**Hand-over note: joystick for a crane and winch maker**

The customer builds harbour cranes and deck winches. His drivers steer two motions with one hand all shift, and he wants a two-axis industrial joystick with a bus connection for the cab console. He takes 4,000 a year.

**In the hand**
- At least 18° each way on both axes, also with both at full travel together. It centres itself when let go.
- Measured 50 mm above the panel: 5 to 9 N to leave centre, 15 to 23 N at full travel.
- Thumb: three push buttons and one proportional control. Index finger: one button. Other fingers: an enabling control, 2 to 8 N.
- Drivers hold on to it when the cab lurches: 350 N at 120 mm above the panel and 8 Nm of twist, without lasting damage.

**Signals**
- Proportional position on each axis, plus a separate direction contact that closes 4 to 6° from centre.
- RS-485 through a female nine-pin D-sub, 4-40 UNC posts 25 mm apart. The address is set without opening the unit.
- 24 V, at most 0.3 A, on two loose leads.

**Fitting**
- From below, into a 70 mm hole in a 3.5 mm steel panel, with four M6 screws on a 61 mm square.
- Below the panel: 80 mm deep, 90 mm square, plug and leads apart. Above it: 200 mm in any lever position.
- At most 1.1 kg.

**Surroundings**
- 0 to 45 °C. The console is hosed down: IP65 above the panel.
- Four million strokes (2,000 a shift, 250 shifts, eight years).

**Money and works**
- Works cost below €160, electronics included.
- We make cab controls. A dedicated tool is allowed only where it replaces long machining or handwork. Assembly is by hand, with screwdrivers and a small bench press.

## Design

**What the driver's arm does to the pivot**

1. *Loads.* I put the pivot 17.5 mm below the panel's top face, so the 350 N acts 137.5 mm above it: 48 Nm. (The program lists a harsher load, 390 N at 142 mm.) The lever's stop can only sit close to the pivot: its wall reaches from 13.3 to 18.1 mm along the lever. At worst, at the near end, it takes 350 × 137.5 / 13.3 = 3.6 kN, and the pivot takes 3.3 kN the other way. These two forces decide the metal parts.

2. *Crossed yokes, not a gimbal.* In a gimbal the second axis rides on the first, so one sensor and its wires would swing through four million strokes. Here a 22 mm ball is cupped by two slotted yokes at right angles. Each turns on a fixed axis, so the wired half of each sensor stands still. The shaft runs in the upper yoke's slot (12.01 mm for an 11.97 mm shaft). A stub under the ball, with flats 8 mm apart, runs in the lower one (8.03 mm). The shaft's 12.045 mm press seat runs out by the ball's top, 9 mm above the pivot: 1 mm higher, it would wedge in the upper slot, whose walls begin at 9.28 mm. The yokes' shells bear in a spherical socket, half in the body and half in the support, so the 7.9 mm journals don't carry the 3.3 kN alone.

3. *Twist goes through the lower slot.* The stub's flats stop the grip turning, and they rub there on every sideways stroke. The lower yoke is therefore hardened stainless steel with a ground slot. The upper yoke takes no twist from the round shaft and can be cast zinc.

4. *A hollow shaft.* Ten wires come down from the grip through a 5 mm bore. At the shoulder, the 9.53 mm tip has a section modulus of 78.5 mm³, and 350 × 77.5 / 78.5 gives 345 MPa. The 0.8 mm shoulder radius raises that locally to an estimated 620 MPa, so the shaft is hardened 420 steel.

5. *A square gate.* Its walls lean 20°, so the shaft lies along them instead of hitting an edge. A round gate would cut both axes to about 14° on a diagonal.

**Coming back to one centre**

6. *One spring and a rocking cone.* Torsion springs on the yokes would each need about 0.4 Nm of preload in both directions, in the 4.6 mm between journal shoulder and track board that the wipers use. Instead, a spring presses a sliding cone's 32 mm foot flat on the body. Tilting rocks the foot on its rim: 25 N × 16 / 67.5 = 5.9 N at the measuring height, before friction and gaiter. At 20° the cone has climbed 6.8 mm and the 1.4 N/mm spring gives about 35 N. The cone's bore has 0.08 mm of play over 19.8 mm, so it holds the lever within a quarter of a degree at 20 °C.

**Two signals from each axis**

7. *Printed tracks and wipers.* A Hall sensor wouldn't wear, but the separate direction contact would then need extra switches on each axis. One board can carry a resistive track and switch arcs in the same conductive print. The arcs lie outside, 16 mm off the axis, since bearing play and setting error would count half as much again at the track's 10.5 mm. Each yoke swings a carrier with two gilded wipers over it. The board's 3.2 mm holes let it shift 0.35 mm each way under M2.5 screws, to be set until both direction contacts close equally far from upright.

**Keeping the hose out**

8. *The panel closes the seal.* The gaiter's skirt wraps the flange, and the four M6 screws squeeze its 2 mm top against the panel. Its neck is stretched on the shaft. The grip can't be tight round a moving trigger, so it drains, its switches are sealed types with potted terminals, and a bung closes the shaft's bore.

**A grip that stays light and tight**

9. *Glass-filled polyamide halves, 3 mm walls.* Zinc is about five times as dense, and its weight would sit high, pulling a tilted lever further over. The seam stays 0.2 mm open beside the shaft, so three of the five screws clamp the tip. Flats on the tip take the twist.

**Where the €160 decides**

10. Body, support and upper yoke are die cast. Milling the body from a 76 × 76 × 21 mm block would turn most of it into chips, 4,000 times a year. The lead plate and address cover are laser cut, since dies for such plain plates wouldn't pay.

**Making**

- Body, support, upper yoke: zinc die casting with draft and cored holes, then drilling and tapping; the upper yoke's slot is milled.
- Lower yoke: metal injection moulded, hardened, slot ground.
- Shaft, ball, spring stop: turned; shaft and ball also milled, the shaft hardened and ground.
- Cone and carriers: moulded acetal; the cone's bore is reamed, the carriers' pegs heat-staked.
- Grip, head, faceplate, trigger: moulded polyamide.
- Gaiter: moulded chloroprene, stripped off its core.
- Springs: coiled, with closed ends.
- Wipers: stamped phosphor bronze. At 16,000 a year they do pay for a progressive die.
- Can: steel, drawn in three stages, pierced afterwards, zinc plated.
- Boards: etched and populated; the track boards are also screen printed.
- Bought: buttons, rocker, microswitch, connectors, D-sub, spacers, clip, bung, grommet, screws.

**Assembly**

1. Press the ball on the shaft, with the flats of both lined up.
2. Into the upturned, greased body go the upper yoke, lever, lower yoke and support.
3. Fit the carriers with their wipers.
4. Turn upright; add greased cone, spring, stop and clip.
5. Thread the harness, press in the bung, pull on the gaiter.
6. Wire and pot the head's controls; close the grip round head, trigger and switch.
7. Tilt the lever both ways against an angle gauge, set each track board until its two direction contacts close at 5°, and tighten it.
8. Add joystick board, bus board and spacers.
9. Raise the can over the socket; fit posts, lead plate and cover.

**Check against the brief**

- Travel: met, 20° on each axis, 20° and 19° on a diagonal, for the 18° asked.
- Self-centring: to be tested with grease and gaiter. Once seated, the cone holds the lever within a quarter of a degree at 20 °C.
- Lever forces: missed. On one axis they are met by calculation if greased, about 6.4 to 7.8 N (5 to 9 N asked) and 18.7 to 20.1 N (15 to 23 N asked). Dry, both are missed. On a full diagonal the second is probably missed too: the spring gives about 17 N there, and gaiter and friction add more than 6 N. The gaiter gives over 5 N of the second figure, so samples must be measured with it on. Before release the centring spring must get a lower rate at the same 25 N preload, worked out from the gaiter's force measured on the diagonal; a single axis can give up 18.7 − 15 = 3.7 N for it. The model still has the stiffer spring.
- 350 N: to be tested. The upper yoke's rail sees an estimated 125 MPa, but about 180 MPa if the cast socket is 0.08 mm too wide, and zinc yields near 220. Weld lines near the shaft's seat in the grip also need proving.
- 8 Nm twist: to be tested. I expect the stub's flats to bed in from about 12 Nm.
- Direction contact, 4 to 6°: to be tested. It is set at 5°. With slots of 12.04 and 8.05 mm and the switch arcs at 10.5 mm, play would take up to 0.9° at worst tolerances, which leaves almost nothing for setting. With the arcs at 16 mm, 0.05 mm of bearing play counts 0.18° instead of 0.27°, and the closer slots save at least 0.01 mm at 14 mm, or 0.04°. So play takes at most 0.9 − 0.09 − 0.04 = 0.77°, and 0.23° is left for setting, 0.06 mm at the arcs. The cone's play lets the lever rest 0.08 / 19.8 = 0.23° off centre, which would use all of that, so the boards are set by the contacts' closing angles and not with the lever at rest. The bearings keep their play, or the journals would meet the 3.3 kN before the shells do; samples must show play and setting error together within 1°.
- Enabling control: to be tested. Its spring gives 3 to 4.5 N; the switch adds its own force.
- Thumb and index controls: met, three buttons and a proportional rocker on the face, one button under the head.
- Supply: met, 6 W at 24 V is 0.25 A, below 0.3 A.
- Bus socket: met, a female nine-pin D-sub with 4-40 UNC posts 25 mm apart.
- Address: not shown yet. A sliding cover opens a 9.5 × 14 mm window, but the switch behind it isn't in the model and must be placed on the bus board.- RS-485 traffic: to be tested.
- Position signal: to be tested. The tracks cover 23° each way, but the controller's program is still to be written; it must also take each track's reading at rest as zero, since the boards are set by their direction contacts.
- Panel screws: met, four M6 on a 61 mm square, each with 16 − 3.5 − 2 = 10.5 mm in the body.
- Panel hole: to be tested. The gaiter, 68.4 mm across, passes the 70 mm hole; passing the tilted grip through is to be tried on a sample.
- Space: met, 69 mm deep and about 79 mm square below; above, 170 mm upright and 179 mm pulled fully back. The limits are 80, 90 and 200 mm.
- Mass: met, about 0.9 kg of the 1.1 kg allowed.
- Temperature: the cone keeps about 0.056 mm of play at 0 °C, and has about 0.11 mm at 45 °C, or 0.3°; the whole unit is to be tested.
- IP65: to be tested.
- Four million strokes: to be tested. The upper yoke runs zinc on zinc and relies on grease; if samples wear beyond the play counted above, it must be made of another metal.
- €160: not costed. Castings, laser-cut plates and bought controls serve it, but parts, electronics, tools and assembly time must be added up before release.
- Works: not shown. The press force for the ball's 0.045 mm interference must be worked out against the small bench press, and each dedicated tool weighed against the machining or handwork it saves.

design.py (build123d, millimetres) builds the pieces and their assembly, and ends with product, the parts list, where each made piece names the folder of its shop programs. Its other words: bodies: what moves as one, the first standing still; joins: how the copies of a body hold; joints: a tree, each at 0 in the pose drawn; holds_by: the pair that keeps a setting, or hand, or load; stops: copies that meet at the end of a range; couples: gears, screws, belts and cables; followers: pushed along until they touch; springs: their two ends; cables: drawn only; order: each copy with the way it comes from, and how far; show: about six seconds of the product at work; stands: false if it is held, hung or bolted down; mounted: what a wall, door or bench holds; slings: cloth or cord fast to two bodies; in_place: wound, tied or threaded where it sits; yearly: how many are made in a year; spec: the ratings, loads, sizes and flows of such a product. Part 1 of 2:

FILE: design.py
"""Two-axis industrial joystick with a fieldbus interface. +x is forward; the lever stands at neutral."""
from functools import cache
from math import cos, hypot, radians, sin, sqrt, tan

from build123d import *


UP, DOWN = (Align.CENTER, Align.CENTER, Align.MIN), (Align.CENTER, Align.CENTER, Align.MAX)
DRAFT = 1
CAST_DRAFT = 2

# Lever mechanism; heights are from the pivot
PIVOT_Z = 55
TRAVEL = 20  # each way on both axes
BALL_R, STUB_FLATS, STUB_END, STUB_BLEND, MOUTH_R = 11, 8, 14, 1, 1
SHAFT_D, SEAT_D, TIP_D, BORE_D = 11.97, 12, 9.53, 5
SHAFT_FOOT, PRESS = -5, 0.045  # the ball's force fit, about 12 H7/u6, takes all twist on the grip
SHOULDER, SHOULDER_R, TIP_L, TIP_FLATS, FLATS_R = 60, 0.8, 39, 7.2, 1
YOKE_R, SOCKET_R, SOCKET_LIFT = 14.5, 14.55, 0.1  # each half of the socket takes its yoke's end thrust, and clears its crown
RING_R, BEARING_END, BEARING_W, GROOVE_D, PLAY = 17, 19, 12, 8, 0.1
UPPER_SLOT, LOWER_SLOT, SLOT_FLOOR, SLOT_RUN = SHAFT_D + 0.04, STUB_FLATS + 0.03, 5, 17.6  # the finished stretch of the yokes' slots
KEY_AT, KEY_L, KEY_FLATS, KEY_HOLE = 19.4, 2.2, 5.5, (5.2, 6)
CONE_SEAT, CONE_R, CONE_FOOT, CONE_H, CONE_BORE, SLEEVE_D = 15, 16, 5, 20, 12.05, 16.4
SPRING_D, SPRING_WIRE, SPRING_L = 19.8, 1.5, 28
STOP_D, STOP_T, STOP_SPIGOT, STOP_BORE, STOP_SINK = 21, 2.5, 2, 12.1, 14.2
CLIP_D, CLIP_WIRE, CLIP_GROOVE_R = 11, 1, 0.6  # DIN 7993 round groove
SPRING_AT = CONE_SEAT + CONE_FOOT
STOP_AT = SPRING_AT + SPRING_L
CLIP_AT = STOP_AT + STOP_T - (STOP_SINK - CLIP_D - CLIP_WIRE) / 2 + CLIP_WIRE / sqrt(2)

# Body and gaiter; the panel face is a 70 hole with four M6 at 61 centres
MOUNT_PITCH, PANEL_T, MOUNT_HOLE = 61, 3.5, (13, 15)  # a tapped hole's depth of thread and of drill
FLANGE, FLANGE_R, FLANGE_TOP, FLANGE_T, PLATFORM_D = 75.5, 5.5, 12, 3.5, 65.5
BOSS_D, BOSS_END = 12.5, -6
SKIRT, SKIRT_R, SKIRT_H = 79, 7, 7
SKIRT_T, GAITER_WALL, STRETCH = 2, 1.2, 0.35
GAITER_R, GAITER_NECK = 34.2, (55, 58.5)
FOLDS = [(34.2, 19, 33.2, 22.8, 28), (33, 25, 32, 28.5, 25), (30.8, 32.7, 29.6, 36.2, 21.5), (27.6, 40.8, 26.2, 44.2, 16.5), (22.5, 48.5, 21, 52, 0)]  # crest from r, z to r, z; root above it
MOUNTS = [(x * MOUNT_PITCH / 2, y * MOUNT_PITCH / 2) for x in (-1, 1) for y in (-1, 1)]
SUPPORT_PITCH, SUPPORT_T, SUPPORT_ARM, SUPPORT_HOLE, RING_H, STUB_WAY = 29, 5.5, 9, (10, 12), 10, 24.6
DOWEL_D, DOWEL_H = 6.6, 1.2  # collars that line up the halves of the bearings
SUPPORT_SCREWS = [(x * SUPPORT_PITCH / 2, y * SUPPORT_PITCH / 2) for x in (-1, 1) for y in (-1, 1)]
POSTS, POST_HOLE = [(-26.7, -13.5), (-26.7, 13.5), (20.3, -20), (20.3, 20)], (7.5, 9)

# Can and boards; heights are from the floor
CAN_FLATS, CAN_D, CAN_CORNER, CAN_EDGE, SHEET = 70, 77, 8, 4.5, 1.5
CAN_FLOOR, CAN_RIM = 3.5, 59.5
CAN_DROP, CAN_SHIFT = 11.5, 5.9  # the can slides over the socket so low, within 1 either way
BOARD_T, LONG_SPACER, SHORT_SPACER = 1.6, 14, 8
BUS_Z = CAN_FLOOR + SHEET + LONG_SPACER
JOY_Z = BUS_Z + BOARD_T + SHORT_SPACER
POST_L = PIVOT_Z - JOY_Z - BOARD_T
BOARD_HALF = [(-32.3, 17), (-21, 29), (13, 29), (22.6, 22.6), (26.5, 13)]
BOARD_OUTLINE = BOARD_HALF + [(x, -y) for x, y in BOARD_HALF[::-1]]
LINK_AT, LINK_PINS, LINK_PITCH, HEADER_H, STRIP_H = (-2, 16), 7, 2.54, 2.5, 5
LINK_NETS = ["+3V3", "GND", "Y_A", "Y", "X_B", "Y_B", "X_A", "X", "KEY1", "KEY2", "KEY3", "KEY4", "Z", "TRIGGER"]
HARNESS_AT, SUPPLY_AT, LEAD_PITCH = (-17, 0), (-15, 0), 4.6
GRIP_NETS, PLUG_PITCH = ["KEY1", "KEY2", "KEY3", "KEY4", "GND", "Z_HIGH", "Z_WIPER", "Z_LOW", "TRIGGER", "GND"], 1.25
LOOM_D, ANCHOR_AT, ANCHOR_SLOT = 4.2, (-10, -22), (3.5, 1.5)  # the harness in its sleeve, and where it is tied down
DSUB_POSTS, DSUB_FLANGE, DSUB_SHELL, DSUB_PITCH, DSUB_ROWS = 25, (30.8, 12.5), (16.3, 7.9, 5.8), 2.77, 2.84  # DE-9, IEC 60807-3
DSUB_Z, DSUB_RIVET = BUS_Z - DSUB_FLANGE[1] / 2, 0.5
M3_CLEAR, CLINCH_HOLE, JACK_POST = 3.4, 4.2, 4.8
SLOT_W, SLOT_R, SLOT_Z = 18.8, 1.5, (7.7, 29.3)  # takes the DE-9 plug's shell; tall, so that the can goes on over the socket
PLATE_W, PLATE_Z, PLATE_R, GROMMET_Z, GROMMET_HOLE = 21, (17.9, 35.5), 2.5, 24.2, 6
PLATE_SCREWS = [(-6.2, 32), (6.2, 32)]
GROMMET_LIP, GROMMET_TAIL, TIE_W = 1.2, 4.6, 2.5
COVER, COVER_AT, COVER_SLIDE = (28, 17), (1.5, -18), 11
COVER_SCREWS = [(-8.5, COVER_AT[1] + y) for y in (-4.5, 4.5)]
WINDOW, WINDOW_AT, EARTH_AT = (9.5, 14), (9.5, COVER_AT[1]), (-5, 25.5)
FLOOR_NUTS = [*COVER_SCREWS, EARTH_AT]
LAMPS, LAMP_HOLE = [(18, -13), (18, -8.5)], 3

# Sensors
HUB_D, HUB_H, ARM_W, TRACK_AT = 11.5, 3.7, 10, 24
TRACK_R, SWITCH_R, FINGER_PITCH, FINGER_W, FINGER_SLIT, FINGER_ROOT = 10.5, 16, 3, 1.3, 0.3, 0.4
WIPER_T, WIPER_W, WIPER_ROOT, WIPER_BEND, FINGER_L, TOE_L, RISE, TOE = 0.1, 4.6, 3.4, 0.5, 6, 1, 19, 50
PEG_D, PEG_HOLE, PEG_HEAD, PEGS = 1.4, 1.5, (2.2, 0.5), [(-1.7, -1.2), (-1.7, 1.2)]
CONTACT_X = (2 * WIPER_BEND + WIPER_T) * sin(radians(RISE)) + FINGER_L * cos(radians(RISE))
CONTACT_H = (2 * WIPER_BEND + WIPER_T) * (1 - cos(radians(RISE))) + FINGER_L * sin(radians(RISE)) + WIPER_T
ARM_T = TRACK_AT - KEY_AT - CONTACT_H
WIPER_SEATS = [(-CONTACT_X, -r, ARM_T) for r in (SWITCH_R, TRACK_R)]
TRACK_SPAN, DEAD_BAND = 23, 5  # degrees each way
LUGS, LUG = [(side * 16, -SUPPORT_T / 2) for side in (-1, 1)], (5.5, 9)
TRACK_HALF = [(20, 1.2), (20, -5), (12.5, -12), (12.5, 0.3 - POST_L)]
TRACK_OUTLINE = TRACK_HALF + [(-x, y) for x, y in TRACK_HALF[::-1]]
TRACK_NETS, HEADER_ROW, HEADER_HOLE = ["GND", "B", "A", "WIPER", "+3V3"], 4.04 - POST_L, 1.4
HEADER_AT = TRACK_AT - LINK_PITCH / 2

# Grip; heights are from the shaft's shoulder
WALL, RIB_T = 3, 2.4
REST_R, REST_Z, RIM_R = 27.5, -5.5, 2.2
GATE_PAD_AT, GATE_PAD = (RIM_R - REST_R, 0, REST_Z - RIM_R - 0.1), (1.6, 2.4, 1)  # a flat under the hand rest, where each half's gate is cut off
FLARE = [(23.5, -1.7), (19.7, 0.8), (16.5, 4.3)]
HANDLE = [(-15, 9, 15, 9, 15), (-14.7, 15, 15.6, 13.5, 15.1), (-14.3, 22, 17.8, 18, 16), (-14, 31.5, 21.6, 25, 18), (-12.7, 43, 26, 32, 19),
          (-8.3, 56, 29.5, 39, 19), (-1, 70, 33, 46, 18.7), (7.5, 83.5, 37, 53, 18.3), (17, 96.5, 41, 59.5, 18)]  # rear x, z; front x, z; half width
RIBS, KEY_RIBS = [1.2, 8.5, 15.5, 25.5, 35.5], (2.9, 2.8)  # across the tip; and along its flats' edges, their x and thickness
FLATS_Z = (RIBS[2] - 2, RIBS[-1] + 2)
SQUEEZE, SEAM, SEAM_TOP = 0.04, 0.2, 43  # the seam stays open beside the shaft, so that the screws clamp the tip
GRIP_SCREWS = [(-8.3, RIBS[1], 9.5), (7.5, RIBS[2], 9.5), (-7.5, RIBS[4], 9.5), (-2.5, 50, 10), (13, 73, 10)]  # x, z, pilot depth
SCREW_SEAT, PIN_D, PIVOT_HOLE = 4.5, 3, 3.2
COUPLER_AT, COUPLER_LEAN, COUPLER = (11, 61.5), 45, (4.2, 16, 7.5)  # the connector between grip and harness
LIP_T, SPIGOT, COLLAR, COLLAR_SHIFT, NECK_BORE = 2.5, (13.5, 10.3), (16, 12), 1.2, (10.5, 7.5)
TRIGGER_AT, TRIGGER_LEAN, TRIGGER_SWING = (28.2, 53), 20, 7
TRIGGER_W, TRIGGER_X, TRIGGER_Z, TRIGGER_WALL, TAIL = 13.4, (-3.2, 14.5), (-29.5, 6.5), 2, 3
PAD_Z, RETURN_Z, RETURN_D, RETURN_WIRE, BACKSTOP_T = -12.5, -20.5, 6, 0.6, 3
RETURN_X = TRIGGER_X[0] + RETURN_Z * tan(radians(TRIGGER_SWING)) - BACKSTOP_T / 2
RETURN_L = TRIGGER_X[1] - TRIGGER_WALL - RETURN_X
MICRO, MICRO_HOLES, PLUNGER_OUT, PLUNGER_STROKE = (6.5, 5.3, 13.3), [(-1.75, -4.15), (-1.75, 4.15)], 2.4, 2.1  # sealed long-stroke switch
MICRO_AT = (TRIGGER_X[0] - 0.2 - PLUNGER_OUT - MICRO[0] / 2, 0, PAD_Z + 4)  # the trigger presses it 1.3; it closes at 0.8

# Head; x runs up the faceplate from its lowest point, z stands square on it
FACE_AT, FACE_SLOPE, FACE_L, FACE_W, FACE_T = (18, 100), 27, 54.5, 52.6, 2.8
LEDGE = 1  # under the faceplate's rim
GATE_ROOM, GATE_ROOM_W = 0.7, 4  # beyond the faceplate's top edge, for the vestige of its gate; the sealant fills it
SHIELD = [(0, 0, 0), (15, 1, 6.5), (30, 3.5, 12.5), (47, 8, 19.2), (66, 14.5, 24.6), (86, 23, 26.1), (106, 33, 26.3), (124, 42, 26.3), (138, 48, 24.3), (151, 52, 18), (165, 53.9, 9.5), (180, 54.5, 0)]  # angle on an oval; x, y
HEAD = [(-2.4, -2.5, 13, -43, 19.5, 0.1), (-2.3, -2.3, 24.5, -46.3, 23.2, 0.45), (-2.2, -2.1, 35.5, -46.7, 25.2, 0.74), (-2.1, -1.9, 48.5, -40, 26.8, 0.95),
        (-2, -1.7, 56.5, -31.5, 28.2, 1), (-1.9, -1.4, 58.5, -17.5, 28.7, 1), (-1.7, -1, 56.2, -1, 28, 1)]  # rear x, z; front x, z; half width; 0 oval to 1 shield
CREASE_AT, CREASE_SLOPE, FACETS = (30, 28, -15), 7.5, (1, -8)  # the two flats on each side lean so far above and below the crease
HOLLOW = [(1.1, -10, 53.5, 25.3, 1, 0), (1.2, -19, 53.4, 25.2, 1, 0.07), (1.5, -27, 53.2, 25.1, 1, 0.18), (2.3, -33, 52, 24.8, 0.9, 0.33),
          (3.3, -37.3, 48.5, 22.8, 0.5, 0.48), (6, -39.8, 43.5, 18.5, 0.2, 0.52), (14, -41.7, 38, 12, 0.1, 0.48)]  # x, z, to x, half width, shape, pear
POCKET, POCKET_W, POCKET_DEPTH, POCKET_REAR = [(-11, 11.4), (3, 14.1), (15.8, 7.5)], 3.2, 3.8, 3  # cores out the neck's sides
BUTTONS, BUTTON_HOLE, BUTTON_STROKE, NUT_FLATS = [(11.8, -8.2), (27.5, -16.6), (43.2, -8.2)], 12.2, 1.5, 14
FINGER_AT, FINGER_TILT, FINGER_PAD = (39, 0, -48), 10, 18  # a fourth button under the head
ROCKER_AT, ROCKER, ROCKER_PIVOT, ROCKER_SWING = (28.3, 11.3), (30.5, 13.6), -2, 12
ROCKER_TOP = [(-16, 3.9), (-8, 3.5), (0, 4.9), (8, 6.5), (16, 4.6)]
ROCKER_EARS, EAR_BOSS = [(-19.3, -4), (19.3, -4)], 4
TOWER_AT, TOWER_TOP = (20.5, -0.7), -22

PIVOT = Pos(0, 0, PIVOT_Z)
GRIP = PIVOT * Pos(0, 0, SHOULDER)
FACE = Pos(FACE_AT[0], 0, FACE_AT[1]) * Rot(0, -FACE_SLOPE, 0)
FINGER = Pos(FINGER_AT) * Rot(0, 180 - FINGER_TILT, 0)
TRIGGER = Pos(TRIGGER_AT[0], 0, TRIGGER_AT[1]) * Rot(0, TRIGGER_LEAN, 0)
RETURN = Pos(RETURN_X, 0, RETURN_Z) * Rot(0, 90, 0)
ON_FACE, ON_TRIGGER = GRIP * FACE, GRIP * TRIGGER
ON_BUTTONS = [*[ON_FACE * Pos(*at) for at in BUTTONS], ON_FACE * FINGER]
IN_HANDLE = Pos(COUPLER_AT[0], 0, COUPLER_AT[1]) * Rot(0, COUPLER_LEAN, 0)
ON_COUPLER = GRIP * IN_HANDLE
ON_ROCKER, ON_MICRO = ON_FACE * Pos(*ROCKER_AT), ON_TRIGGER * Pos(MICRO_AT)


def across(x0, z0, x1, z1, draft=0):
    """The plane through a chord from rear to front, with y across the grip."""
    return Plane(Plane(((x0 + x1) / 2, 0, (z0 + z1) / 2), (x1 - x0, 0, z1 - z0), (z0 - z1, 0, x1 - x0)).location * Rot(draft, 0, 0))


NECK = across(*HANDLE[-1][:4])


def between(rows, steps=3):
    """Sections filled in along smooth curves."""
    rows = [[2 * a - b for a, b in zip(*rows[:2])], *rows, [2 * a - b for a, b in zip(*rows[:-3:-1])]]
    curve = lambda t, a, b, c, d: b + t * (c - a + t * (2 * a - 5 * b + 4 * c - d + t * (3 * b - 3 * c + d - a))) / 2
    return [[curve(k / steps, *column) for column in zip(*rows[i:i + 4])] for i in range(len(rows) - 3) for k in range(steps)] + [rows[-2]]


def taper(d, h, draft=DRAFT, **how):
    """A drafted pin or boss, d across at its tip; it stands on the workplane, or hangs from it if h is negative."""
    root = d / 2 + abs(h) * tan(radians(draft))
    return Cone(root, d / 2, h, align=UP, **how) if h > 0 else Cone(d / 2, root, -h, align=DOWN, **how)


def tapped(d, pitch, thread, depth):
    """A blind tapped hole that goes down from each location, with the drill's point."""
    core = (d - pitch) / 2
    with BuildPart(mode=Mode.PRIVATE) as hole:
        with BuildSketch(Plane.XZ):
            Polygon((0, 0), (0, -depth - core * 0.6), (core, -depth), (core, -thread), (d / 2, -thread), (d / 2, 0), align=None)
        revolve()
    return hole.part


def can_outline(inset):
    with BuildSketch() as s:
        Circle(CAN_D / 2 - inset)
        Rectangle(CAN_FLATS - 2 * inset, CAN_FLATS - 2 * inset, mode=Mode.INTERSECT)
        fillet(s.vertices(), CAN_CORNER - inset)
    return s.sketch


def gate():
    """The square gate: its walls lean by the lever's travel."""
    with BuildPart() as p:
        for z in (4, CONE_SEAT + 1):
            side = 2 * (z * tan(radians(TRAVEL)) + SHAFT_D / 2 / cos(radians(TRAVEL)))
            with BuildSketch(Plane.XY.offset(z)):
                RectangleRounded(side, side, 5.3)
        loft()
    return p.part


def grooves():
    """The four bearings, half in the body and half in the support."""
    with BuildPart() as p:
        for turn in ((0, 90, 0), (90, 0, 0)):
            Cylinder(GROOVE_D / 2, 2 * BEARING_END + 2, rotation=turn)
    return p.part


def bearing_pads():
    with BuildSketch() as s:
        for turn in (0, 90):
            Rectangle(2 * BEARING_END, BEARING_W, rotation=turn)
    return s.sketch


def socket_half(side):
    return Pos(0, 0, side * SOCKET_LIFT) * Solid.make_sphere(SOCKET_R)


def make_body(cast=False):
    under = FLANGE_TOP - FLANGE_T
    with BuildPart() as p:
        with BuildSketch(Plane.XY.offset(under)):
            RectangleRounded(FLANGE, FLANGE, FLANGE_R)
        extrude(amount=FLANGE_T, taper=DRAFT)
        with Locations((0, 0, FLANGE_TOP)):
            taper(PLATFORM_D - 1, CONE_SEAT - FLANGE_TOP, 5)
        with Locations(*[(x, y, under) for x, y in MOUNTS]):
            taper(BOSS_D - 0.8, BOSS_END - under, 1.5)
        fillet(p.edges().group_by(Axis.Z)[0], 1.2)
        with Locations((0, 0, under)):  # room for the can's corners
            Cone(CAN_D / 2 + 0.8, CAN_D / 2 + 0.3, under - BOSS_END, align=DOWN, mode=Mode.SUBTRACT)
        with BuildSketch(Plane.XY.offset(under)):  # rim that locates the can
            add(can_outline(SHEET + 0.3))
        extrude(amount=-6, taper=DRAFT)
        with BuildSketch(Plane.XY.offset(under - 6)):
            add(can_outline(SHEET + 2.2))
        extrude(amount=6, taper=CAST_DRAFT, mode=Mode.SUBTRACT)
        with Locations((0, 0, under)):
            taper(PLATFORM_D - 7, FLANGE_T, 10, mode=Mode.SUBTRACT)
        with Locations((0, 0, FLANGE_TOP)):  # socket and the support's bosses
            taper(2 * RING_R - 0.4, -FLANGE_TOP, CAST_DRAFT)
        for turn in (45, -45):
            with BuildSketch(Plane.XY.offset(FLANGE_TOP)):
                SlotCenterToCenter(SUPPORT_PITCH * sqrt(2), 9, rotation=turn)
            extrude(amount=-FLANGE_TOP, taper=CAST_DRAFT)
        with BuildSketch(Plane.XY.offset(FLANGE_TOP)):
            add(bearing_pads())
        extrude(amount=-FLANGE_TOP, taper=DRAFT)
        with Locations(*SUPPORT_SCREWS):
            taper(DOWEL_D, -DOWEL_H)
        add(socket_half(1), mode=Mode.SUBTRACT)
        add(gate(), mode=Mode.SUBTRACT)
        add(grooves(), mode=Mode.SUBTRACT)
        with Locations(*[(x, y, FLANGE_TOP) for x, y in MOUNTS]):
            taper(3.8, -MOUNT_HOLE[0], 1.5, mode=Mode.SUBTRACT) if cast else add(tapped(6, 1, *MOUNT_HOLE), mode=Mode.SUBTRACT)
        with Locations(*[(x, y, -DOWEL_H) for x, y in SUPPORT_SCREWS]):
            taper(2.3, SUPPORT_HOLE[0], 2, mode=Mode.SUBTRACT) if cast else add(tapped(4, 0.7, *SUPPORT_HOLE), rotation=(180, 0, 0), mode=Mode.SUBTRACT)
    return p.part


SENSORS = [Rot(0, 0, turn) * Plane.YZ.location for turn in (0, 90)]
ON_LUGS = [axis * Pos(x, z, TRACK_AT) for axis in SENSORS for x, z in LUGS]

def make_support(cast=False):
    with BuildPart() as p:
        taper(2 * RING_R - 0.6, -RING_H, CAST_DRAFT)
        extrude(bearing_pads(), -7, taper=CAST_DRAFT)
        for screw, post in zip(SUPPORT_SCREWS, POSTS):
            with BuildSketch():
                SlotArc(Edge.make_line(screw, post), SUPPORT_ARM)
            extrude(amount=-SUPPORT_T, taper=CAST_DRAFT)
        for turn in (0, 90):  # lugs for the track boards
            with BuildSketch(Plane.XY.rotated((0, 0, turn))), Locations(*[(TRACK_AT - 3, y) for y, _ in LUGS]):
                Rectangle(*LUG[::-1])
            extrude(amount=-SUPPORT_T, taper=CAST_DRAFT)
        for axis in SENSORS:
            split(bisect_by=Plane(axis).offset(TRACK_AT), keep=Keep.BOTTOM)
        with Locations(*POSTS):
            taper(6, -POST_L)
            taper(2.4, -10, CAST_DRAFT, mode=Mode.SUBTRACT)
        add(socket_half(-1), mode=Mode.SUBTRACT)
        taper(STUB_WAY, -RING_H, CAST_DRAFT, mode=Mode.SUBTRACT)
        add(grooves(), mode=Mode.SUBTRACT)
        with Locations(*SUPPORT_SCREWS):
            taper(4.4, -SUPPORT_T, CAST_DRAFT, mode=Mode.SUBTRACT)
            taper(DOWEL_D + 0.15, -DOWEL_H - 0.2, mode=Mode.SUBTRACT)
        with Locations(*[(x, y, -POST_L) for x, y in POSTS]):
            taper(1.8, 6, CAST_DRAFT, mode=Mode.SUBTRACT) if cast else add(tapped(3, 0.5, *POST_HOLE), rotation=(180, 0, 0), mode=Mode.SUBTRACT)
        if not cast:
            with Locations(*ON_LUGS):
                add(tapped(2.5, 0.45, *KEY_HOLE), mode=Mode.SUBTRACT)
    return p.part


YOKE_FLANK = [(4, 0), (13.6, 15)]  # y, z: the band narrows toward its journals, clear of the other yoke


def yoke_cup():
    inner = BALL_R + PLAY / 2
    with BuildPart() as p:
        with BuildSketch(Plane.YZ):
            with BuildLine():
                RadiusArc((0, inner), (inner, 0), inner)
                Polyline((inner, 0), (inner + 0.2, -5), (0, -5), (0, inner))
            make_face()
        revolve()
    return p.part

def make_yoke(slot, stock, corner, cutter_r, cast):
    """A slotted shell that cups the ball from +z, on two journals along x; the +x one has flats for a wiper carrier."""
    journal = (GROOVE_D - PLAY) / 2
    with BuildPart() as p:
        with BuildSketch(Plane.YZ):
            Polygon(*YOKE_FLANK, *[(-y, z) for y, z in YOKE_FLANK[::-1]], align=None)
        extrude(amount=YOKE_R + 1, both=True)
        Sphere(YOKE_R, rotation=(0, 90, 180), mode=Mode.INTERSECT)
        with BuildSketch(Plane.YZ.offset(-BEARING_END)):
            Circle(journal)
        extrude(amount=BEARING_END + KEY_AT)
        with BuildSketch(Plane.YZ.offset(KEY_AT)):
            Circle(journal)
            Rectangle(GROOVE_D, KEY_FLATS, mode=Mode.INTERSECT)
        extrude(amount=KEY_L)
        add(yoke_cup(), mode=Mode.SUBTRACT)
        for z in (4, YOKE_R + 1):
            with BuildSketch(Plane.XY.offset(z)):
                width = slot - 2 * stock - 2 * (YOKE_R - z) * tan(radians(0.6))
                RectangleRounded(2 * z * tan(radians(TRAVEL + 2)) + 13.4, width, corner)
        loft(mode=Mode.SUBTRACT)
        if not cast:
            with BuildSketch(Plane.XY.offset(SLOT_FLOOR)) as s:
                Rectangle(SLOT_RUN, slot)
                if cutter_r:
                    fillet(s.vertices(), cutter_r)
            extrude(amount=YOKE_R, mode=Mode.SUBTRACT)
        with Locations(Plane.YZ.offset(-BEARING_END)):  # cores out the plain journal
            taper(2.5, 5, mode=Mode.SUBTRACT)
        with Locations(Plane.YZ.offset(KEY_AT + KEY_L)):
            taper(1.7, -KEY_HOLE[0], mode=Mode.SUBTRACT) if cast else add(tapped(2.5, 0.45, *KEY_HOLE), mode=Mode.SUBTRACT)
    return p.part


def make_upper_yoke(cast=False):  # its slot is milled to the shaft
    return make_yoke(UPPER_SLOT, 0.25, 5.5, 2, cast)


def make_lower_yoke(cast=False):  # of hardened steel, since its ground slot takes all twist on the grip
    return make_yoke(LOWER_SLOT, 0.1, 0.5, 0, cast)


BALL_TOP, FLATS_ROOT = 9, -8.8
STUB_ROOT = -sqrt(BALL_R**2 - (SEAT_D / 2) ** 2)


def make_ball():
    with BuildPart() as p:
        with BuildSketch(Plane.XZ) as s:
            Circle(BALL_R)
            Rectangle(SEAT_D, STUB_END, align=(Align.CENTER, Align.MAX))
            with Locations((0, BALL_TOP)):
                Rectangle(BALL_R, 2 * BALL_R + STUB_END, align=(Align.MIN, Align.MAX), mode=Mode.INTERSECT)
            fillet(s.vertices().filter_by(lambda v: abs(v.Y - STUB_ROOT) < 0.01), STUB_BLEND)
        revolve()
        with Locations((0, 0, SHAFT_FOOT)):
            Cylinder(SEAT_D / 2, 2 * BALL_R, align=UP, mode=Mode.SUBTRACT)
        Hole(BORE_D / 2)
        fillet(p.edges().group_by(Axis.Z)[0].sort_by(SortBy.RADIUS)[0], MOUTH_R)  # the harness's sleeve bends over this mouth
        with Locations(*[(side * (STUB_FLATS / 2 + 3), 0, FLATS_ROOT) for side in (-1, 1)]):
            Box(6, 2 * BALL_R, 6, align=DOWN, mode=Mode.SUBTRACT)
    return p.part


SHAFT_TOP = SHOULDER + TIP_L
SHAFT = [((SEAT_D + PRESS) / 2 - 0.4, SHAFT_FOOT), ((SEAT_D + PRESS) / 2, SHAFT_FOOT + 1), ((SEAT_D + PRESS) / 2, BALL_TOP - 0.5), (SHAFT_D / 2, BALL_TOP),
         (SHAFT_D / 2, SHOULDER - 0.2), (SHAFT_D / 2 - 0.2, SHOULDER), (TIP_D / 2, SHOULDER), (TIP_D / 2, SHAFT_TOP - 0.5), (TIP_D / 2 - 0.5, SHAFT_TOP)]


def tip_flats(squeeze=0):
    """What is milled off both sides of the tip, from the shoulder."""
    with BuildPart() as p:
        with BuildSketch(Plane.YZ), Locations(*[(side * (TIP_FLATS / 2 - squeeze + 2), sum(FLATS_Z) / 2) for side in (-1, 1)]):
            RectangleRounded(4, FLATS_Z[1] - FLATS_Z[0], FLATS_R)
        extrude(amount=TIP_D, both=True)
    return p.part


def make_shaft():  # every notch in the bent span is rounded
    with BuildPart() as p:
        with BuildSketch(Plane.XZ) as s:
            Polygon((BORE_D / 2, SHAFT_FOOT), *SHAFT, (BORE_D / 2, SHAFT_TOP), align=None)
            fillet(s.vertices().sort_by_distance((TIP_D / 2, SHOULDER))[0], SHOULDER_R)
            with Locations((CLIP_D / 2 + CLIP_GROOVE_R, CLIP_AT)):
                Circle(CLIP_GROOVE_R, mode=Mode.SUBTRACT)
        revolve()
        with Locations((0, 0, SHOULDER)):
            add(tip_flats(), mode=Mode.SUBTRACT)
    return p.part


def make_cone(moulded=False):  # its long reamed bore holds the lever within a quarter of a degree
    sleeve, bore = SLEEVE_D / 2, CONE_BORE / 2
    top, bottom = (bore - 0.35, bore - 0.15) if moulded else (bore, bore)
    with BuildPart() as p:
        with BuildSketch(Plane.XZ):
            Polygon((CONE_R - 2, 0), (CONE_R, 0), (CONE_R - 0.1, 3), (CONE_R - 4, CONE_FOOT), (sleeve, CONE_FOOT), (sleeve - 0.3, CONE_H), (top, CONE_H),
                    (bottom, 0.2), (sleeve - 0.2, 0.2), (sleeve, 2.3), (CONE_R - 4.5, 2.3), align=None)
        revolve()
    return p.part


def coil(d, wire, length):
    with BuildPart() as p:
        Cylinder(d / 2, length, align=UP)
        Cylinder(d / 2 - wire, length, align=UP, mode=Mode.SUBTRACT)
    return p.part


def make_spring():
    return coil(SPRING_D, SPRING_WIRE, SPRING_L)


def make_trigger_spring():
    return coil(RETURN_D, RETURN_WIRE, RETURN_L)


def make_spring_stop():
    with BuildPart() as p:
        Cylinder(STOP_D / 2, STOP_T, align=UP)
        Cylinder(SLEEVE_D / 2, STOP_SPIGOT, align=DOWN)
        chamfer(p.edges().group_by(Axis.Z)[0], 0.5)
        with Locations((0, 0, STOP_T)):  # the countersink holds the clip shut
            CounterSinkHole(STOP_BORE / 2, STOP_SINK / 2, counter_sink_angle=90)
    return p.part


def bellows(inset):
    """The outline of the gaiter's folds, so far under its outside."""
    points = [(GAITER_R - inset, FLANGE_TOP)]
    for (r0, z0, r1, z1, root), above in zip(FOLDS, FOLDS[1:] + [None]):
        points += [(r0 - inset, z0 + inset * (r0 < GAITER_R)), (r1 - inset, z1 - inset)]
        if above:
            middle = (z1 + above[1]) / 2
            points += [(root - inset, middle - 0.6 - inset), (root - inset, middle + 0.6 + inset)]
    neck = SHAFT_D / 2 - STRETCH + 1.5 * (1 - inset / GAITER_WALL)
    points += [(neck, GAITER_NECK[0] - inset), (neck, GAITER_NECK[1])]
    with BuildPart() as p:
        with BuildSketch(Plane.XZ) as s:
            Polygon((0, FLANGE_TOP), *points, (0, GAITER_NECK[1]), align=None)
            fillet(s.vertices().filter_by(lambda v: FLANGE_TOP < v.Y < GAITER_NECK[1]), 0.5)
        revolve()
    return p.part


def make_gaiter():
    with BuildPart() as p:
        with BuildSketch(Plane.XY.offset(FLANGE_TOP + SKIRT_T)):
            RectangleRounded(SKIRT, SKIRT, SKIRT_R)
        extrude(amount=-SKIRT_H)
        fillet(p.edges().group_by(Axis.Z)[-1], 0.8)
        with BuildSketch(Plane.XY.offset(FLANGE_TOP)):
            RectangleRounded(FLANGE - 2 * STRETCH, FLANGE - 2 * STRETCH, FLANGE_R - STRETCH)
        extrude(amount=-SKIRT_H, mode=Mode.SUBTRACT)
        add(bellows(0))
        add(bellows(GAITER_WALL), mode=Mode.SUBTRACT)
        with Locations(*[(x, y, FLANGE_TOP) for x, y in MOUNTS]):
            Cylinder(3.1, SKIRT_T, align=UP, mode=Mode.SUBTRACT)
    return p.part


def make_wiper():
    """Two pairs of spring fingers on a flat root; each ends in a rounded toe."""
    with BuildPart() as p:
        with BuildSketch(Plane.XZ):
            with BuildLine():
                root = Line((-WIPER_ROOT, WIPER_T / 2), (0, WIPER_T / 2))
                heel = JernArc(root @ 1, root % 1, WIPER_BEND + WIPER_T / 2, RISE)
                finger = Line(heel @ 1, heel @ 1 + (heel % 1) * FINGER_L)
                toe = JernArc(finger @ 1, finger % 1, WIPER_BEND + WIPER_T / 2, -TOE)
                Line(toe @ 1, toe @ 1 + (toe % 1) * TOE_L)
            trace(line_width=WIPER_T)
        extrude(amount=WIPER_W / 2, both=True)
        for count, gap in ((3, FINGER_PITCH - FINGER_W), (2, FINGER_SLIT)):
            with Locations((-FINGER_ROOT, 0, 0)), GridLocations(1, FINGER_PITCH, 1, count):
                Box(10, gap, 6, align=(Align.MIN, Align.CENTER, Align.CENTER), mode=Mode.SUBTRACT)
        with Locations(*PEGS):
            Hole(PEG_HOLE / 2)
    return p.part


def make_carrier(staked=True):
    """An arm on the yoke's flats; its pegs are heat-staked over the wipers."""
    with BuildPart() as p:
        with BuildSketch() as s:
            Polygon((-4.5, 2), (-ARM_W, -TRACK_R + 2.5), (-ARM_W, -SWITCH_R - 3), (-2, -SWITCH_R - 3), (4.5, -2), align=None)
            fillet(s.vertices(), 1.5)
        extrude(amount=ARM_T, dir=(0, 0, 1))
        taper(HUB_D, HUB_H)
        with BuildSketch():
            Circle((GROOVE_D - PLAY) / 2 + 0.05)
            Rectangle(GROOVE_D, KEY_FLATS + 0.05, mode=Mode.INTERSECT)
        extrude(amount=KEY_L, mode=Mode.SUBTRACT)
        Cylinder(1.4, HUB_H, align=UP, mode=Mode.SUBTRACT)
        with Locations(*WIPER_SEATS):
            with Locations(*PEGS):
                Cylinder(PEG_D / 2, WIPER_T + (0 if staked else PEG_HEAD[1] * (PEG_HEAD[0] / PEG_D) ** 2), align=UP)
                if staked:
                    with Locations((0, 0, WIPER_T)):
                        Cylinder(PEG_HEAD[0] / 2, PEG_HEAD[1], align=UP)
    return p.part


def make_track_board():
    """It carries the printed tracks; the wide holes let it be set by its direction contacts before its screws are tightened."""
    with BuildPart() as p:
        with BuildSketch():
            Polygon(*TRACK_OUTLINE[::-1], align=None)
            Circle(3.5, mode=Mode.SUBTRACT)
            with Locations(*LUGS):
                Circle(1.6, mode=Mode.SUBTRACT)
            with Locations((0, HEADER_ROW)), GridLocations(LINK_PITCH, 1, len(TRACK_NETS), 1):
                Circle(0.5, mode=Mode.SUBTRACT)
        extrude(amount=BOARD_T)
    return p.part


def make_bus_board():
    with BuildPart() as p:
        with BuildSketch():
            Polygon(*BOARD_OUTLINE[::-1], align=None)
            with Locations(*POSTS):
                Circle(1.6, mode=Mode.SUBTRACT)
        extrude(amount=BOARD_T)
    return p.part


def make_joystick_board():
    with BuildPart() as p:
        add(make_bus_board())
        with BuildSketch():
            with PolarLocations(HEADER_AT, 2, angular_range=180), GridLocations(1, LINK_PITCH, 1, len(TRACK_NETS)):
                Circle(HEADER_HOLE / 2)
            with Locations(ANCHOR_AT), GridLocations(1, LOOM_D + 1, 1, 2):
                SlotOverall(ANCHOR_SLOT[0] + 1, ANCHOR_SLOT[1])
        extrude(amount=BOARD_T, mode=Mode.SUBTRACT)
    return p.part


def cup(inset, top=CAN_RIM):
    with BuildPart() as p:
        with BuildSketch(Plane.XY.offset(CAN_FLOOR + inset)):
            add(can_outline(inset))
        extrude(amount=top - CAN_FLOOR - inset)
        fillet(p.edges().group_by(Axis.Z)[0], CAN_EDGE - inset)
    return p.part


REAR = Plane((-CAN_FLATS / 2, 0, 0), (0, -1, 0), (-1, 0, 0))
SOCKET_POSTS = [(side * DSUB_POSTS / 2, DSUB_Z) for side in (-1, 1)]


def make_can():
    with BuildPart() as p:
        add(cup(0))
        add(cup(SHEET), mode=Mode.SUBTRACT)
        with BuildSketch(REAR):
            with Locations((0, sum(SLOT_Z) / 2)):
                RectangleRounded(SLOT_W, SLOT_Z[1] - SLOT_Z[0], SLOT_R)
            with Locations(*SOCKET_POSTS):
                Circle(M3_CLEAR / 2)
            with Locations(*PLATE_SCREWS):  # three threads in the sheet; they carry the leads only
                Circle(1.5)
        extrude(amount=-SHEET, mode=Mode.SUBTRACT)
        with BuildSketch(Plane.XY.offset(CAN_FLOOR)):
            with Locations(*POSTS):
                Circle(M3_CLEAR / 2)
            with Locations(*FLOOR_NUTS):
                Circle(CLINCH_HOLE / 2)
            with Locations(*LAMPS):
                Circle(LAMP_HOLE / 2)
            with Locations(WINDOW_AT):
                RectangleRounded(*WINDOW, SLOT_R)
        extrude(amount=SHEET, mode=Mode.SUBTRACT)
    return p.part


def make_lead_plate():
    with BuildPart() as p:
        with BuildSketch():
            with Locations((0, sum(PLATE_Z) / 2)):
                RectangleRounded(PLATE_W, PLATE_Z[1] - PLATE_Z[0], PLATE_R)
            with Locations(*PLATE_SCREWS):
                Circle(M3_CLEAR / 2, mode=Mode.SUBTRACT)
            with Locations((0, GROMMET_Z)):
                Circle(GROMMET_HOLE / 2, mode=Mode.SUBTRACT)
        extrude(amount=SHEET)
    return p.part


def make_address_cover():
    with BuildPart() as p:
        with BuildSketch():
            with Locations(COVER_AT):
                RectangleRounded(*COVER, 2)
            with Locations(*[(x + COVER_SLIDE / 2, y) for x, y in COVER_SCREWS]):
                SlotOverall(COVER_SLIDE + 3.5, 3.5, mode=Mode.SUBTRACT)
        extrude(amount=SHEET)
    return p.part


@cache
def handle(inset):
    """The right half of the handle and its hand rest, so far under the outside; it runs a little past the parting."""
    waist, part, sections = (HANDLE[0][4] - inset, HANDLE[0][1]), inset / WALL, []
    lip = (NECK.x_dir * COLLAR_SHIFT - NECK.z_dir * LIP_T) * part
    rows = between([*HANDLE[:-1], [a + b for a, b in zip(HANDLE[-1], (lip.X, lip.Z, lip.X, lip.Z, 0))]], 2)
    for row in rows:
        plane = across(*row[:4], DRAFT * (2 * part - 1) if row is rows[-1] else 0)
        arc = Edge.make_ellipse(hypot(row[2] - row[0], row[3] - row[1]) / 2 - inset, row[4] - inset, plane, 170, 370)
        sections.append(Wire([arc, Edge.make_line(arc @ 1, arc @ 0)]))
    with BuildPart() as p:
        with BuildSketch(Plane.XZ):
            with BuildLine():
                if inset:
                    start = (REST_R - 2 * RIM_R * part - 0.3, REST_Z)
                    Polyline(start, (start[0] + 0.5, REST_Z - 4), (0, REST_Z - 4), (0, waist[1]), waist)
                    Spline(start, *[(r - inset * 0.7, z - inset * 0.7) for r, z in FLARE[1:]], waist, tangents=((-0.6, 0.8), (0, 1)))
                else:
                    Polyline((REST_R - RIM_R, REST_Z - RIM_R), (0, REST_Z + 2), (0, waist[1]), waist)
                    rim = JernArc((REST_R - RIM_R, REST_Z - RIM_R), (1, 0), RIM_R, 150)
                    Spline(rim @ 1, *FLARE, waist, tangents=(rim % 1, (0, 1)))
            make_face()
        rest = Solid.revolve(p.pending_faces.pop(), 200, Axis.Z).rotate(Axis.Z, 170)
        p.pending_face_planes.clear()
        add([rest, Solid.make_loft(sections)])
    return p.part


SIDE = Plane.XZ
TRIGGER_SIDE, PRESSED_SIDE = [Plane(TRIGGER * Rot(0, swing, 0) * SIDE.location) for swing in (0, TRIGGER_SWING)]
MICRO_PEGS = [(MICRO_AT[0] + x, MICRO_AT[2] + z) for x, z in MICRO_HOLES]


def trigger_window():
    with BuildPart() as p:
        with BuildSketch(TRIGGER_SIDE), Locations((TRIGGER_X[0] + 1, TRIGGER_Z[0] - 1)):
            Rectangle(20, TRIGGER_Z[1] - TRIGGER_Z[0] + 1.5, align=Align.MIN)
        extrude(amount=TRIGGER_W / 2 + 0.3, taper=DRAFT)
    return p.part


def seam_gap():
    return Pos(0, 0, SEAM_TOP) * Box(2 * FLARE[0][0], SEAM, 60, align=DOWN, mode=Mode.PRIVATE)

def make_grip(left):
    with BuildPart() as room:
        add(handle(WALL))
        with BuildPart(mode=Mode.SUBTRACT):  # ribs, cut back where the trigger swings
            with BuildSketch(SIDE.offset(-4)), Locations(*[(5, z) for z in RIBS]):
                Rectangle(50, RIB_T - 0.08)
            extrude(amount=24, taper=-0.6)
            with BuildSketch(SIDE.offset(-4)), Locations(*[(side * KEY_RIBS[0], RIBS[3]) for side in (-1, 1)]):
                Rectangle(KEY_RIBS[1] - 0.2, RIBS[4] - RIBS[2])
            extrude(amount=24, taper=-0.6)
            with BuildSketch(PRESSED_SIDE.offset(-5)), Locations((TRIGGER_X[0] - 1, TRIGGER_Z[0] - TAIL - 0.8)):
                Rectangle(30, 30, align=Align.MIN)
            extrude(amount=TRIGGER_W / 2 + 5.3, taper=DRAFT, mode=Mode.SUBTRACT)
        with BuildSketch(PRESSED_SIDE.offset(-4)), Locations((TRIGGER_X[0] - 0.1, TRIGGER_Z[0] - TAIL - 1)):  # the pressed trigger lies flat on this stop
            Rectangle(BACKSTOP_T, RETURN_Z + 5 - TRIGGER_Z[0] + TAIL, align=(Align.MAX, Align.MIN))
        with BuildSketch(TRIGGER_SIDE.offset(-4)), Locations((TRIGGER_X[0] + TRIGGER_WALL + 0.04, TRIGGER_Z[0] - TAIL - 1)):  # its tail rests on this one
            Rectangle(4, TAIL + 1, align=Align.MIN)
        extrude(amount=24, taper=-0.6, mode=Mode.SUBTRACT)
        with BuildSketch(Plane(IN_HANDLE * SIDE.location).offset(COUPLER[1] / 2 - 1.5)):  # crossed ribs that cradle the connector
            Rectangle(COUPLER[0] + 4, 1.8)
            Rectangle(1.8, COUPLER[2] + 4)
        extrude(amount=13, taper=-0.6, mode=Mode.SUBTRACT)
        with Locations(IN_HANDLE):
            Box(*[size + 0.1 for size in COUPLER])
        with Locations(SIDE.offset(20)):
            with Locations(*[s[:2] for s in GRIP_SCREWS]):
                taper(9.4 if left else 7.4, -24, 0.6, mode=Mode.SUBTRACT)
        with Locations(TRIGGER_SIDE.offset(20)):
            taper(7, TRIGGER_W / 2 + 0.2 - 20, mode=Mode.SUBTRACT)
            with Locations(*MICRO_PEGS):
                taper(3.6, MICRO[1] / 2 - 20, mode=Mode.SUBTRACT)
                if not left:
                    Cylinder(0.95, 20, align=DOWN, mode=Mode.SUBTRACT)
    with BuildPart() as p:
        add(handle(0))
        split(bisect_by=SIDE)
        add(room.part, mode=Mode.SUBTRACT)
        add(seam_gap(), mode=Mode.SUBTRACT)
        with Locations(GATE_PAD_AT):
            Box(*GATE_PAD, align=(Align.CENTER, Align.MAX, Align.MIN))
        with BuildPart(mode=Mode.SUBTRACT):  # seat of the shaft's tip, as the screws squeeze it
            with Locations((0, 0, -1)):
                Cylinder(TIP_D / 2 - SQUEEZE, TIP_L + 2, align=UP)
                Cone(TIP_D / 2 + SHOULDER_R + 1, TIP_D / 2 - 0.2, SHOULDER_R + 1.2, align=UP)
            add(tip_flats(SQUEEZE), mode=Mode.SUBTRACT)
        with BuildSketch(NECK.offset(1)):
            Ellipse(*SPIGOT)
        extrude(amount=-LIP_T - 2, mode=Mode.SUBTRACT)
        add(trigger_window(), mode=Mode.SUBTRACT)
        with Locations(TRIGGER * RETURN):
            taper(RETURN_D + 0.4, BACKSTOP_T, 0.6, mode=Mode.SUBTRACT)
        with Locations(TRIGGER_SIDE):
            taper(PIN_D + 0.05, 10.3, 0.5, mode=Mode.SUBTRACT)
        for x, z, depth in GRIP_SCREWS:
            with Locations(SIDE.location * Pos(x, z)):
                if left:
                    taper(3.2, SCREW_SEAT, mode=Mode.SUBTRACT)
                    with Locations((0, 0, 20)):
                        taper(6, SCREW_SEAT - 20, mode=Mode.SUBTRACT)
                else:
                    taper(2.3, depth, 0.5, mode=Mode.SUBTRACT)
    return p.part.mirror(SIDE) if left else p.part


def make_grip_right():
    return make_grip(False)


def make_grip_left():
    return make_grip(True)


def make_trigger():
    """An open box with a tail that catches behind the shell, a rib for the switch and a peg for the spring."""
    back, length, depth = Plane.YZ.offset(TRIGGER_X[0]), TRIGGER_Z[1] - TRIGGER_Z[0], TRIGGER_X[1] - TRIGGER_X[0]
    with BuildPart() as p:
        with BuildSketch(back), Locations((0, sum(TRIGGER_Z) / 2)):
            Rectangle(TRIGGER_W, length)
        extrude(amount=depth, taper=DRAFT)
        fillet(p.faces().sort_by(Axis.X)[-1].edges().sort_by(Axis.Z)[0], 6)
        fillet(p.faces().sort_by(Axis.X)[-1].edges().sort_by(Axis.Z)[-1], 3.5)
        fillet(p.edges().filter_by(lambda e: abs(e.center().Y) > 1 and e.center().X > TRIGGER_X[0] + 0.1), 2)
        for z0, z1 in ((TRIGGER_Z[0] + TRIGGER_WALL, PAD_Z - 1), (PAD_Z + 1, TRIGGER_Z[1] - TRIGGER_WALL)):
            with BuildSketch(back), Locations((0, (z0 + z1) / 2)):
                Rectangle(TRIGGER_W - 2 * TRIGGER_WALL, z1 - z0)
            extrude(amount=depth - TRIGGER_WALL, taper=DRAFT, mode=Mode.SUBTRACT)
        fillet(p.edges().filter_by(Axis.Y).filter_by(lambda e: abs(e.center().X - TRIGGER_X[1] + TRIGGER_WALL) < 0.01).sort_by(Axis.Z)[0], 3.5)
        with BuildSketch(back), Locations((0, TRIGGER_Z[0] - TAIL / 2 + 0.5)):
            Rectangle(6, TAIL + 1)
        extrude(amount=TRIGGER_WALL)
        with Locations(Plane.YZ.offset(TRIGGER_X[1] - TRIGGER_WALL)), Locations((0, RETURN_Z)):
            taper(4, -2, 5)
        Cylinder(PIVOT_HOLE / 2, TRIGGER_W + 1, rotation=(90, 0, 0), mode=Mode.SUBTRACT)
    return p.part


def shield(x0, z0, x1, z1, half, shape=1, pear=0):
    """One side of a section of the head, on a chord: an oval (shape 0), the faceplate's outline (1), or between them; pear narrows it toward the rear."""
    points = []
    for angle, x, y in SHIELD:
        along = shape * x / FACE_L + (1 - shape) * (1 - cos(radians(angle))) / 2
        aside = (shape * 2 * y / FACE_W + (1 - shape) * sin(radians(angle))) * (1 - pear * (1 - along))
        points.append(Vector(x0 + (x1 - x0) * along, half * aside, z0 + (z1 - z0) * along))
    return Edge.make_spline(points, [Vector(0, points[1].Y, 0), Vector(0, -points[-2].Y, 0)], parameters=list(range(len(points))), scale=False)


def both_sides(side):
    return Wire([side, side.mirror(SIDE)])


def skin(rows):
    """The solid through such sections."""
    sides = [shield(*row) for row in rows]
    half = Shell.make_loft([Wire([side]) for side in sides]).face()
    return Solid(Shell([half, half.mirror(SIDE), Face(both_sides(sides[0])), Face(both_sides(sides[-1]))])).fix()


def face_row(grow, z):
    return -grow, z, FACE_L + grow, z, FACE_W / 2 + grow, 1, 0


def face_outline(grow, z):
    return both_sides(shield(*face_row(grow, z)))


HEAD_NECK = Plane(FACE.inverse() * NECK.location)


@cache
def head_outside():
    rear, front = [(FACE.inverse() * Pos(HANDLE[-1][i], 0, HANDLE[-1][i + 1])).position for i in (0, 2)]
    return skin(between([(rear.X, rear.Z, front.X, front.Z, HANDLE[-1][4], 0), *HEAD]))


@cache
def head_hollow():
    return skin(between([face_row(0.1 - LEDGE, 1), *[(x0, z, x1, z, *rest) for x0, z, x1, *rest in HOLLOW]]))


def neck_cores():
    """The wire way through the neck, and a pocket on each side of it."""
    mouth = Plane(HEAD_NECK.origin, (0, 0, -1), (1, 0, 0))
    with BuildPart() as p:
        for side in (-1, 1):
            with BuildSketch(mouth.offset(POCKET_DEPTH)):
                SlotArc(Edge.make_three_point_arc(*[(u, side * v) for u, v in POCKET]), POCKET_W)
            extrude(amount=-POCKET_DEPTH - 8)
        split(bisect_by=HEAD_NECK.offset(POCKET_REAR), keep=Keep.BOTTOM)  # shallower at the rear, where the hollow comes close
        for x in (-8, 9):
            with BuildSketch(mouth.offset(x)):
                Ellipse(NECK_BORE[0] - x / 50, NECK_BORE[1] - x / 50)
        loft()
    return p.part


def neck_groove():
    """The groove that the grip's halves close on; it widens toward both sides."""
    rise = 30 * tan(radians(DRAFT))
    with BuildPart() as p:
        with BuildSketch(Plane(HEAD_NECK.location * Plane.YZ.location)):
            Polygon((0, 0.02), (-30, rise + 0.02), (-30, -LIP_T - 0.1 - rise), (0, -LIP_T - 0.1), (30, -LIP_T - 0.1 - rise), (30, rise + 0.02), align=None)
        extrude(amount=30, both=True)
        with BuildSketch(HEAD_NECK):
            Ellipse(*SPIGOT)
        extrude(amount=2 * LIP_T, both=True, mode=Mode.SUBTRACT)
    return p.part


def head_facets():
    """What the flats take off one side of the head."""
    with BuildPart() as p:
        with BuildSketch(Plane(Pos(CREASE_AT) * Rot(0, CREASE_SLOPE, 0) * Plane.YZ.location)):
            above, below = [(-30 * tan(radians(abs(lean))), 30 if lean > 0 else -30) for lean in FACETS]
            Polygon(above, (0, 0), below, (5, -30), (5, 30), align=None)
        extrude(amount=40, both=True)
    return p.part


def make_head(moulded=False):
    with BuildPart() as p:
        add(head_outside())
        fillet(p.faces().sort_by(Axis.Z)[-1].edges(), 0.7)
        add([head_facets(), head_facets().mirror(SIDE)], mode=Mode.SUBTRACT)
        with BuildSketch(HEAD_NECK.offset(1)):  # collar
            Ellipse(*COLLAR)
        extrude(amount=-2 * LIP_T - 1)
        add(neck_groove(), mode=Mode.SUBTRACT)
        with Locations(FINGER):
            Cone(FINGER_PAD / 2 + 3, FINGER_PAD / 2, 7, align=DOWN)
        with BuildPart(mode=Mode.SUBTRACT):
            add(head_hollow())
            with BuildSketch(Plane(FINGER).offset(-FACE_T)):  # holds the finger button's nut against turning
                RegularPolygon(NUT_FLATS / 2 + 0.1, 6, major_radius=False)
            extrude(amount=-8, taper=-FINGER_TILT - DRAFT)
            with Locations((*TOWER_AT, TOWER_TOP - 24)):
                taper(9.5, 24, mode=Mode.SUBTRACT)
        add(skin([face_row(0.2, -FACE_T), face_row(0.3, 1)]), mode=Mode.SUBTRACT)
        with BuildSketch(Plane.XY.offset(-FACE_T)), Locations((FACE_L, 0)):
            RectangleRounded(2 * GATE_ROOM, GATE_ROOM_W, 0.4)
        extrude(amount=FACE_T, taper=-DRAFT, mode=Mode.SUBTRACT)
        add(neck_cores(), mode=Mode.SUBTRACT)
        if not moulded:
            with Locations(FINGER):
                Cylinder(BUTTON_HOLE / 2, FACE_T + 1, align=DOWN, mode=Mode.SUBTRACT)
        with Locations((*TOWER_AT, TOWER_TOP)):
            Cylinder(1.6, 3, align=DOWN, mode=Mode.SUBTRACT)
            with Locations((0, 0, -28.5)):
                taper(6, 26, mode=Mode.SUBTRACT)
    return p.part


def make_faceplate():
    with BuildPart() as p:
        add(Solid.extrude(Face(face_outline(0, -FACE_T)), (0, 0, FACE_T)))
        fillet(p.edges().group_by(Axis.Z)[-1], 0.7)
        with BuildSketch():
            with Locations(*BUTTONS):
                Circle(BUTTON_HOLE / 2)
            with Locations(ROCKER_AT):
                RectangleRounded(ROCKER[0] + 2.4, ROCKER[1] + 2.4, 5.2)
        extrude(amount=-FACE_T, mode=Mode.SUBTRACT)
        for x, y, length, d, pilot in [(*TOWER_AT, -TOWER_TOP - FACE_T, 5.8, 2.2), *[(ROCKER_AT[0] + x, ROCKER_AT[1] + y, EAR_BOSS, 4.6, 1.7) for x, y in ROCKER_EARS]]:
            with Locations((x, y, -FACE_T)):
                taper(d, -length, 0.6)
                with Locations((0, 0, -length)):
                    taper(pilot, min(length + 1.6, 7.8), 0.5, mode=Mode.SUBTRACT)
    return p.part


# Bought parts


def make_bung():  # threaded on the harness beforehand, so that water in the grip can't run down the shaft
    with BuildPart() as p:
        Cylinder(BORE_D / 2 + 0.5, 6, align=DOWN)
        Cylinder(BORE_D / 2 + 1, 1.5, align=UP)
    return p.part


PLUG = (3.2, 14.3, 4)


def make_grip_plug():  # slim enough to pass the gaiter's neck, the stop and the cone endwise
    with BuildPart() as p, Locations((0, 0, -COUPLER[2] / 2)):
        Box(*PLUG, align=UP)
    return p.part


def make_grip_socket():
    with BuildPart() as p:
        Box(*COUPLER)
        add(make_grip_plug(), mode=Mode.SUBTRACT)
    return p.part


def make_harness_tie():
    """It runs through the joystick board's two slots, and draws the harness's sleeve down on the board."""
    with BuildPart() as p:
        for grow, mode in ((1, Mode.ADD), (0, Mode.SUBTRACT)):
            with BuildSketch(Plane.YZ):
                with Locations((0, BOARD_T + LOOM_D / 2)):
                    Circle(LOOM_D / 2 + grow)
                    Rectangle(LOOM_D + 2 * grow, BOARD_T + LOOM_D / 2 + grow, align=(Align.CENTER, Align.MAX))
            extrude(amount=TIE_W / 2, both=True, mode=mode)
        with Locations((0, LOOM_D / 2, -0.2)):
            Box(4.5, 4, 3.5, align=DOWN)
    return p.part


def make_clinch_nut():
    with BuildPart() as p:
        Cylinder(3.15, 1.5, align=UP)
        Cylinder(CLINCH_HOLE / 2, 0.9, align=DOWN)
        Hole(1.5)
    return p.part


def make_tie():  # it squeezes the grommet's tail on both leads, so that a pull doesn't reach the board
    with BuildPart() as p:
        with BuildSketch():
            Circle(GROMMET_TAIL / 2 + 0.9)
            with Locations((GROMMET_TAIL / 2 + 2, 0)):
                Rectangle(4, 4.5)
            Circle(GROMMET_TAIL / 2 - 0.1, mode=Mode.SUBTRACT)
        extrude(amount=-TIE_W)
    return p.part


def screw(d, length, head_d, head_h, drive, point=0.0):
    with BuildPart() as p:
        Cylinder(head_d / 2, head_h, align=UP)
        fillet(p.edges().group_by(Axis.Z)[-1], head_h * (0.2 if drive == "slot" else 0.1 if drive == "hex" else 0.55))
        if drive == "star":
            fillet(p.edges().group_by(Axis.Z)[0], head_h * 0.3)
        Cylinder(d / 2, length, align=DOWN)
        chamfer(p.edges().group_by(Axis.Z)[0], *((point, d * 0.39) if point else (d * 0.11,)))
        with BuildSketch(Plane.XY.offset(head_h)):
            if drive == "star":
                Circle(d * 0.47)
                with PolarLocations(d * 0.5, 6):
                    Circle(d * 0.17, mode=Mode.SUBTRACT)
            elif drive == "hex":
                RegularPolygon(d * 0.375, 6, major_radius=False)
            elif drive == "slot":
                Rectangle(head_d + 1, d * 0.27, rotation=-40)
            else:
                Rectangle(d, d / 4)
                Rectangle(d / 4, d)
        extrude(amount=-head_h * 0.48, mode=Mode.SUBTRACT)
    return p.part


def spacer(length, stud, d=3, flats=5, depth=5.5):
    """A hexagon spacer, tapped at z = 0, with its stud on top."""
    with BuildPart() as p:
        with BuildSketch():
            RegularPolygon(flats / 2, 6, major_radius=False, rotation=30)
        extrude(amount=length)
        Cylinder(d / 2, length + stud, align=UP)
        Cylinder(d / 2, depth, align=UP, mode=Mode.SUBTRACT)
    return p.part


def dowel(length):
    with BuildPart() as p:
        Cylinder(PIN_D / 2, length, align=UP)
        chamfer(p.edges().filter_by(GeomType.CIRCLE), 0.3)
    return p.part
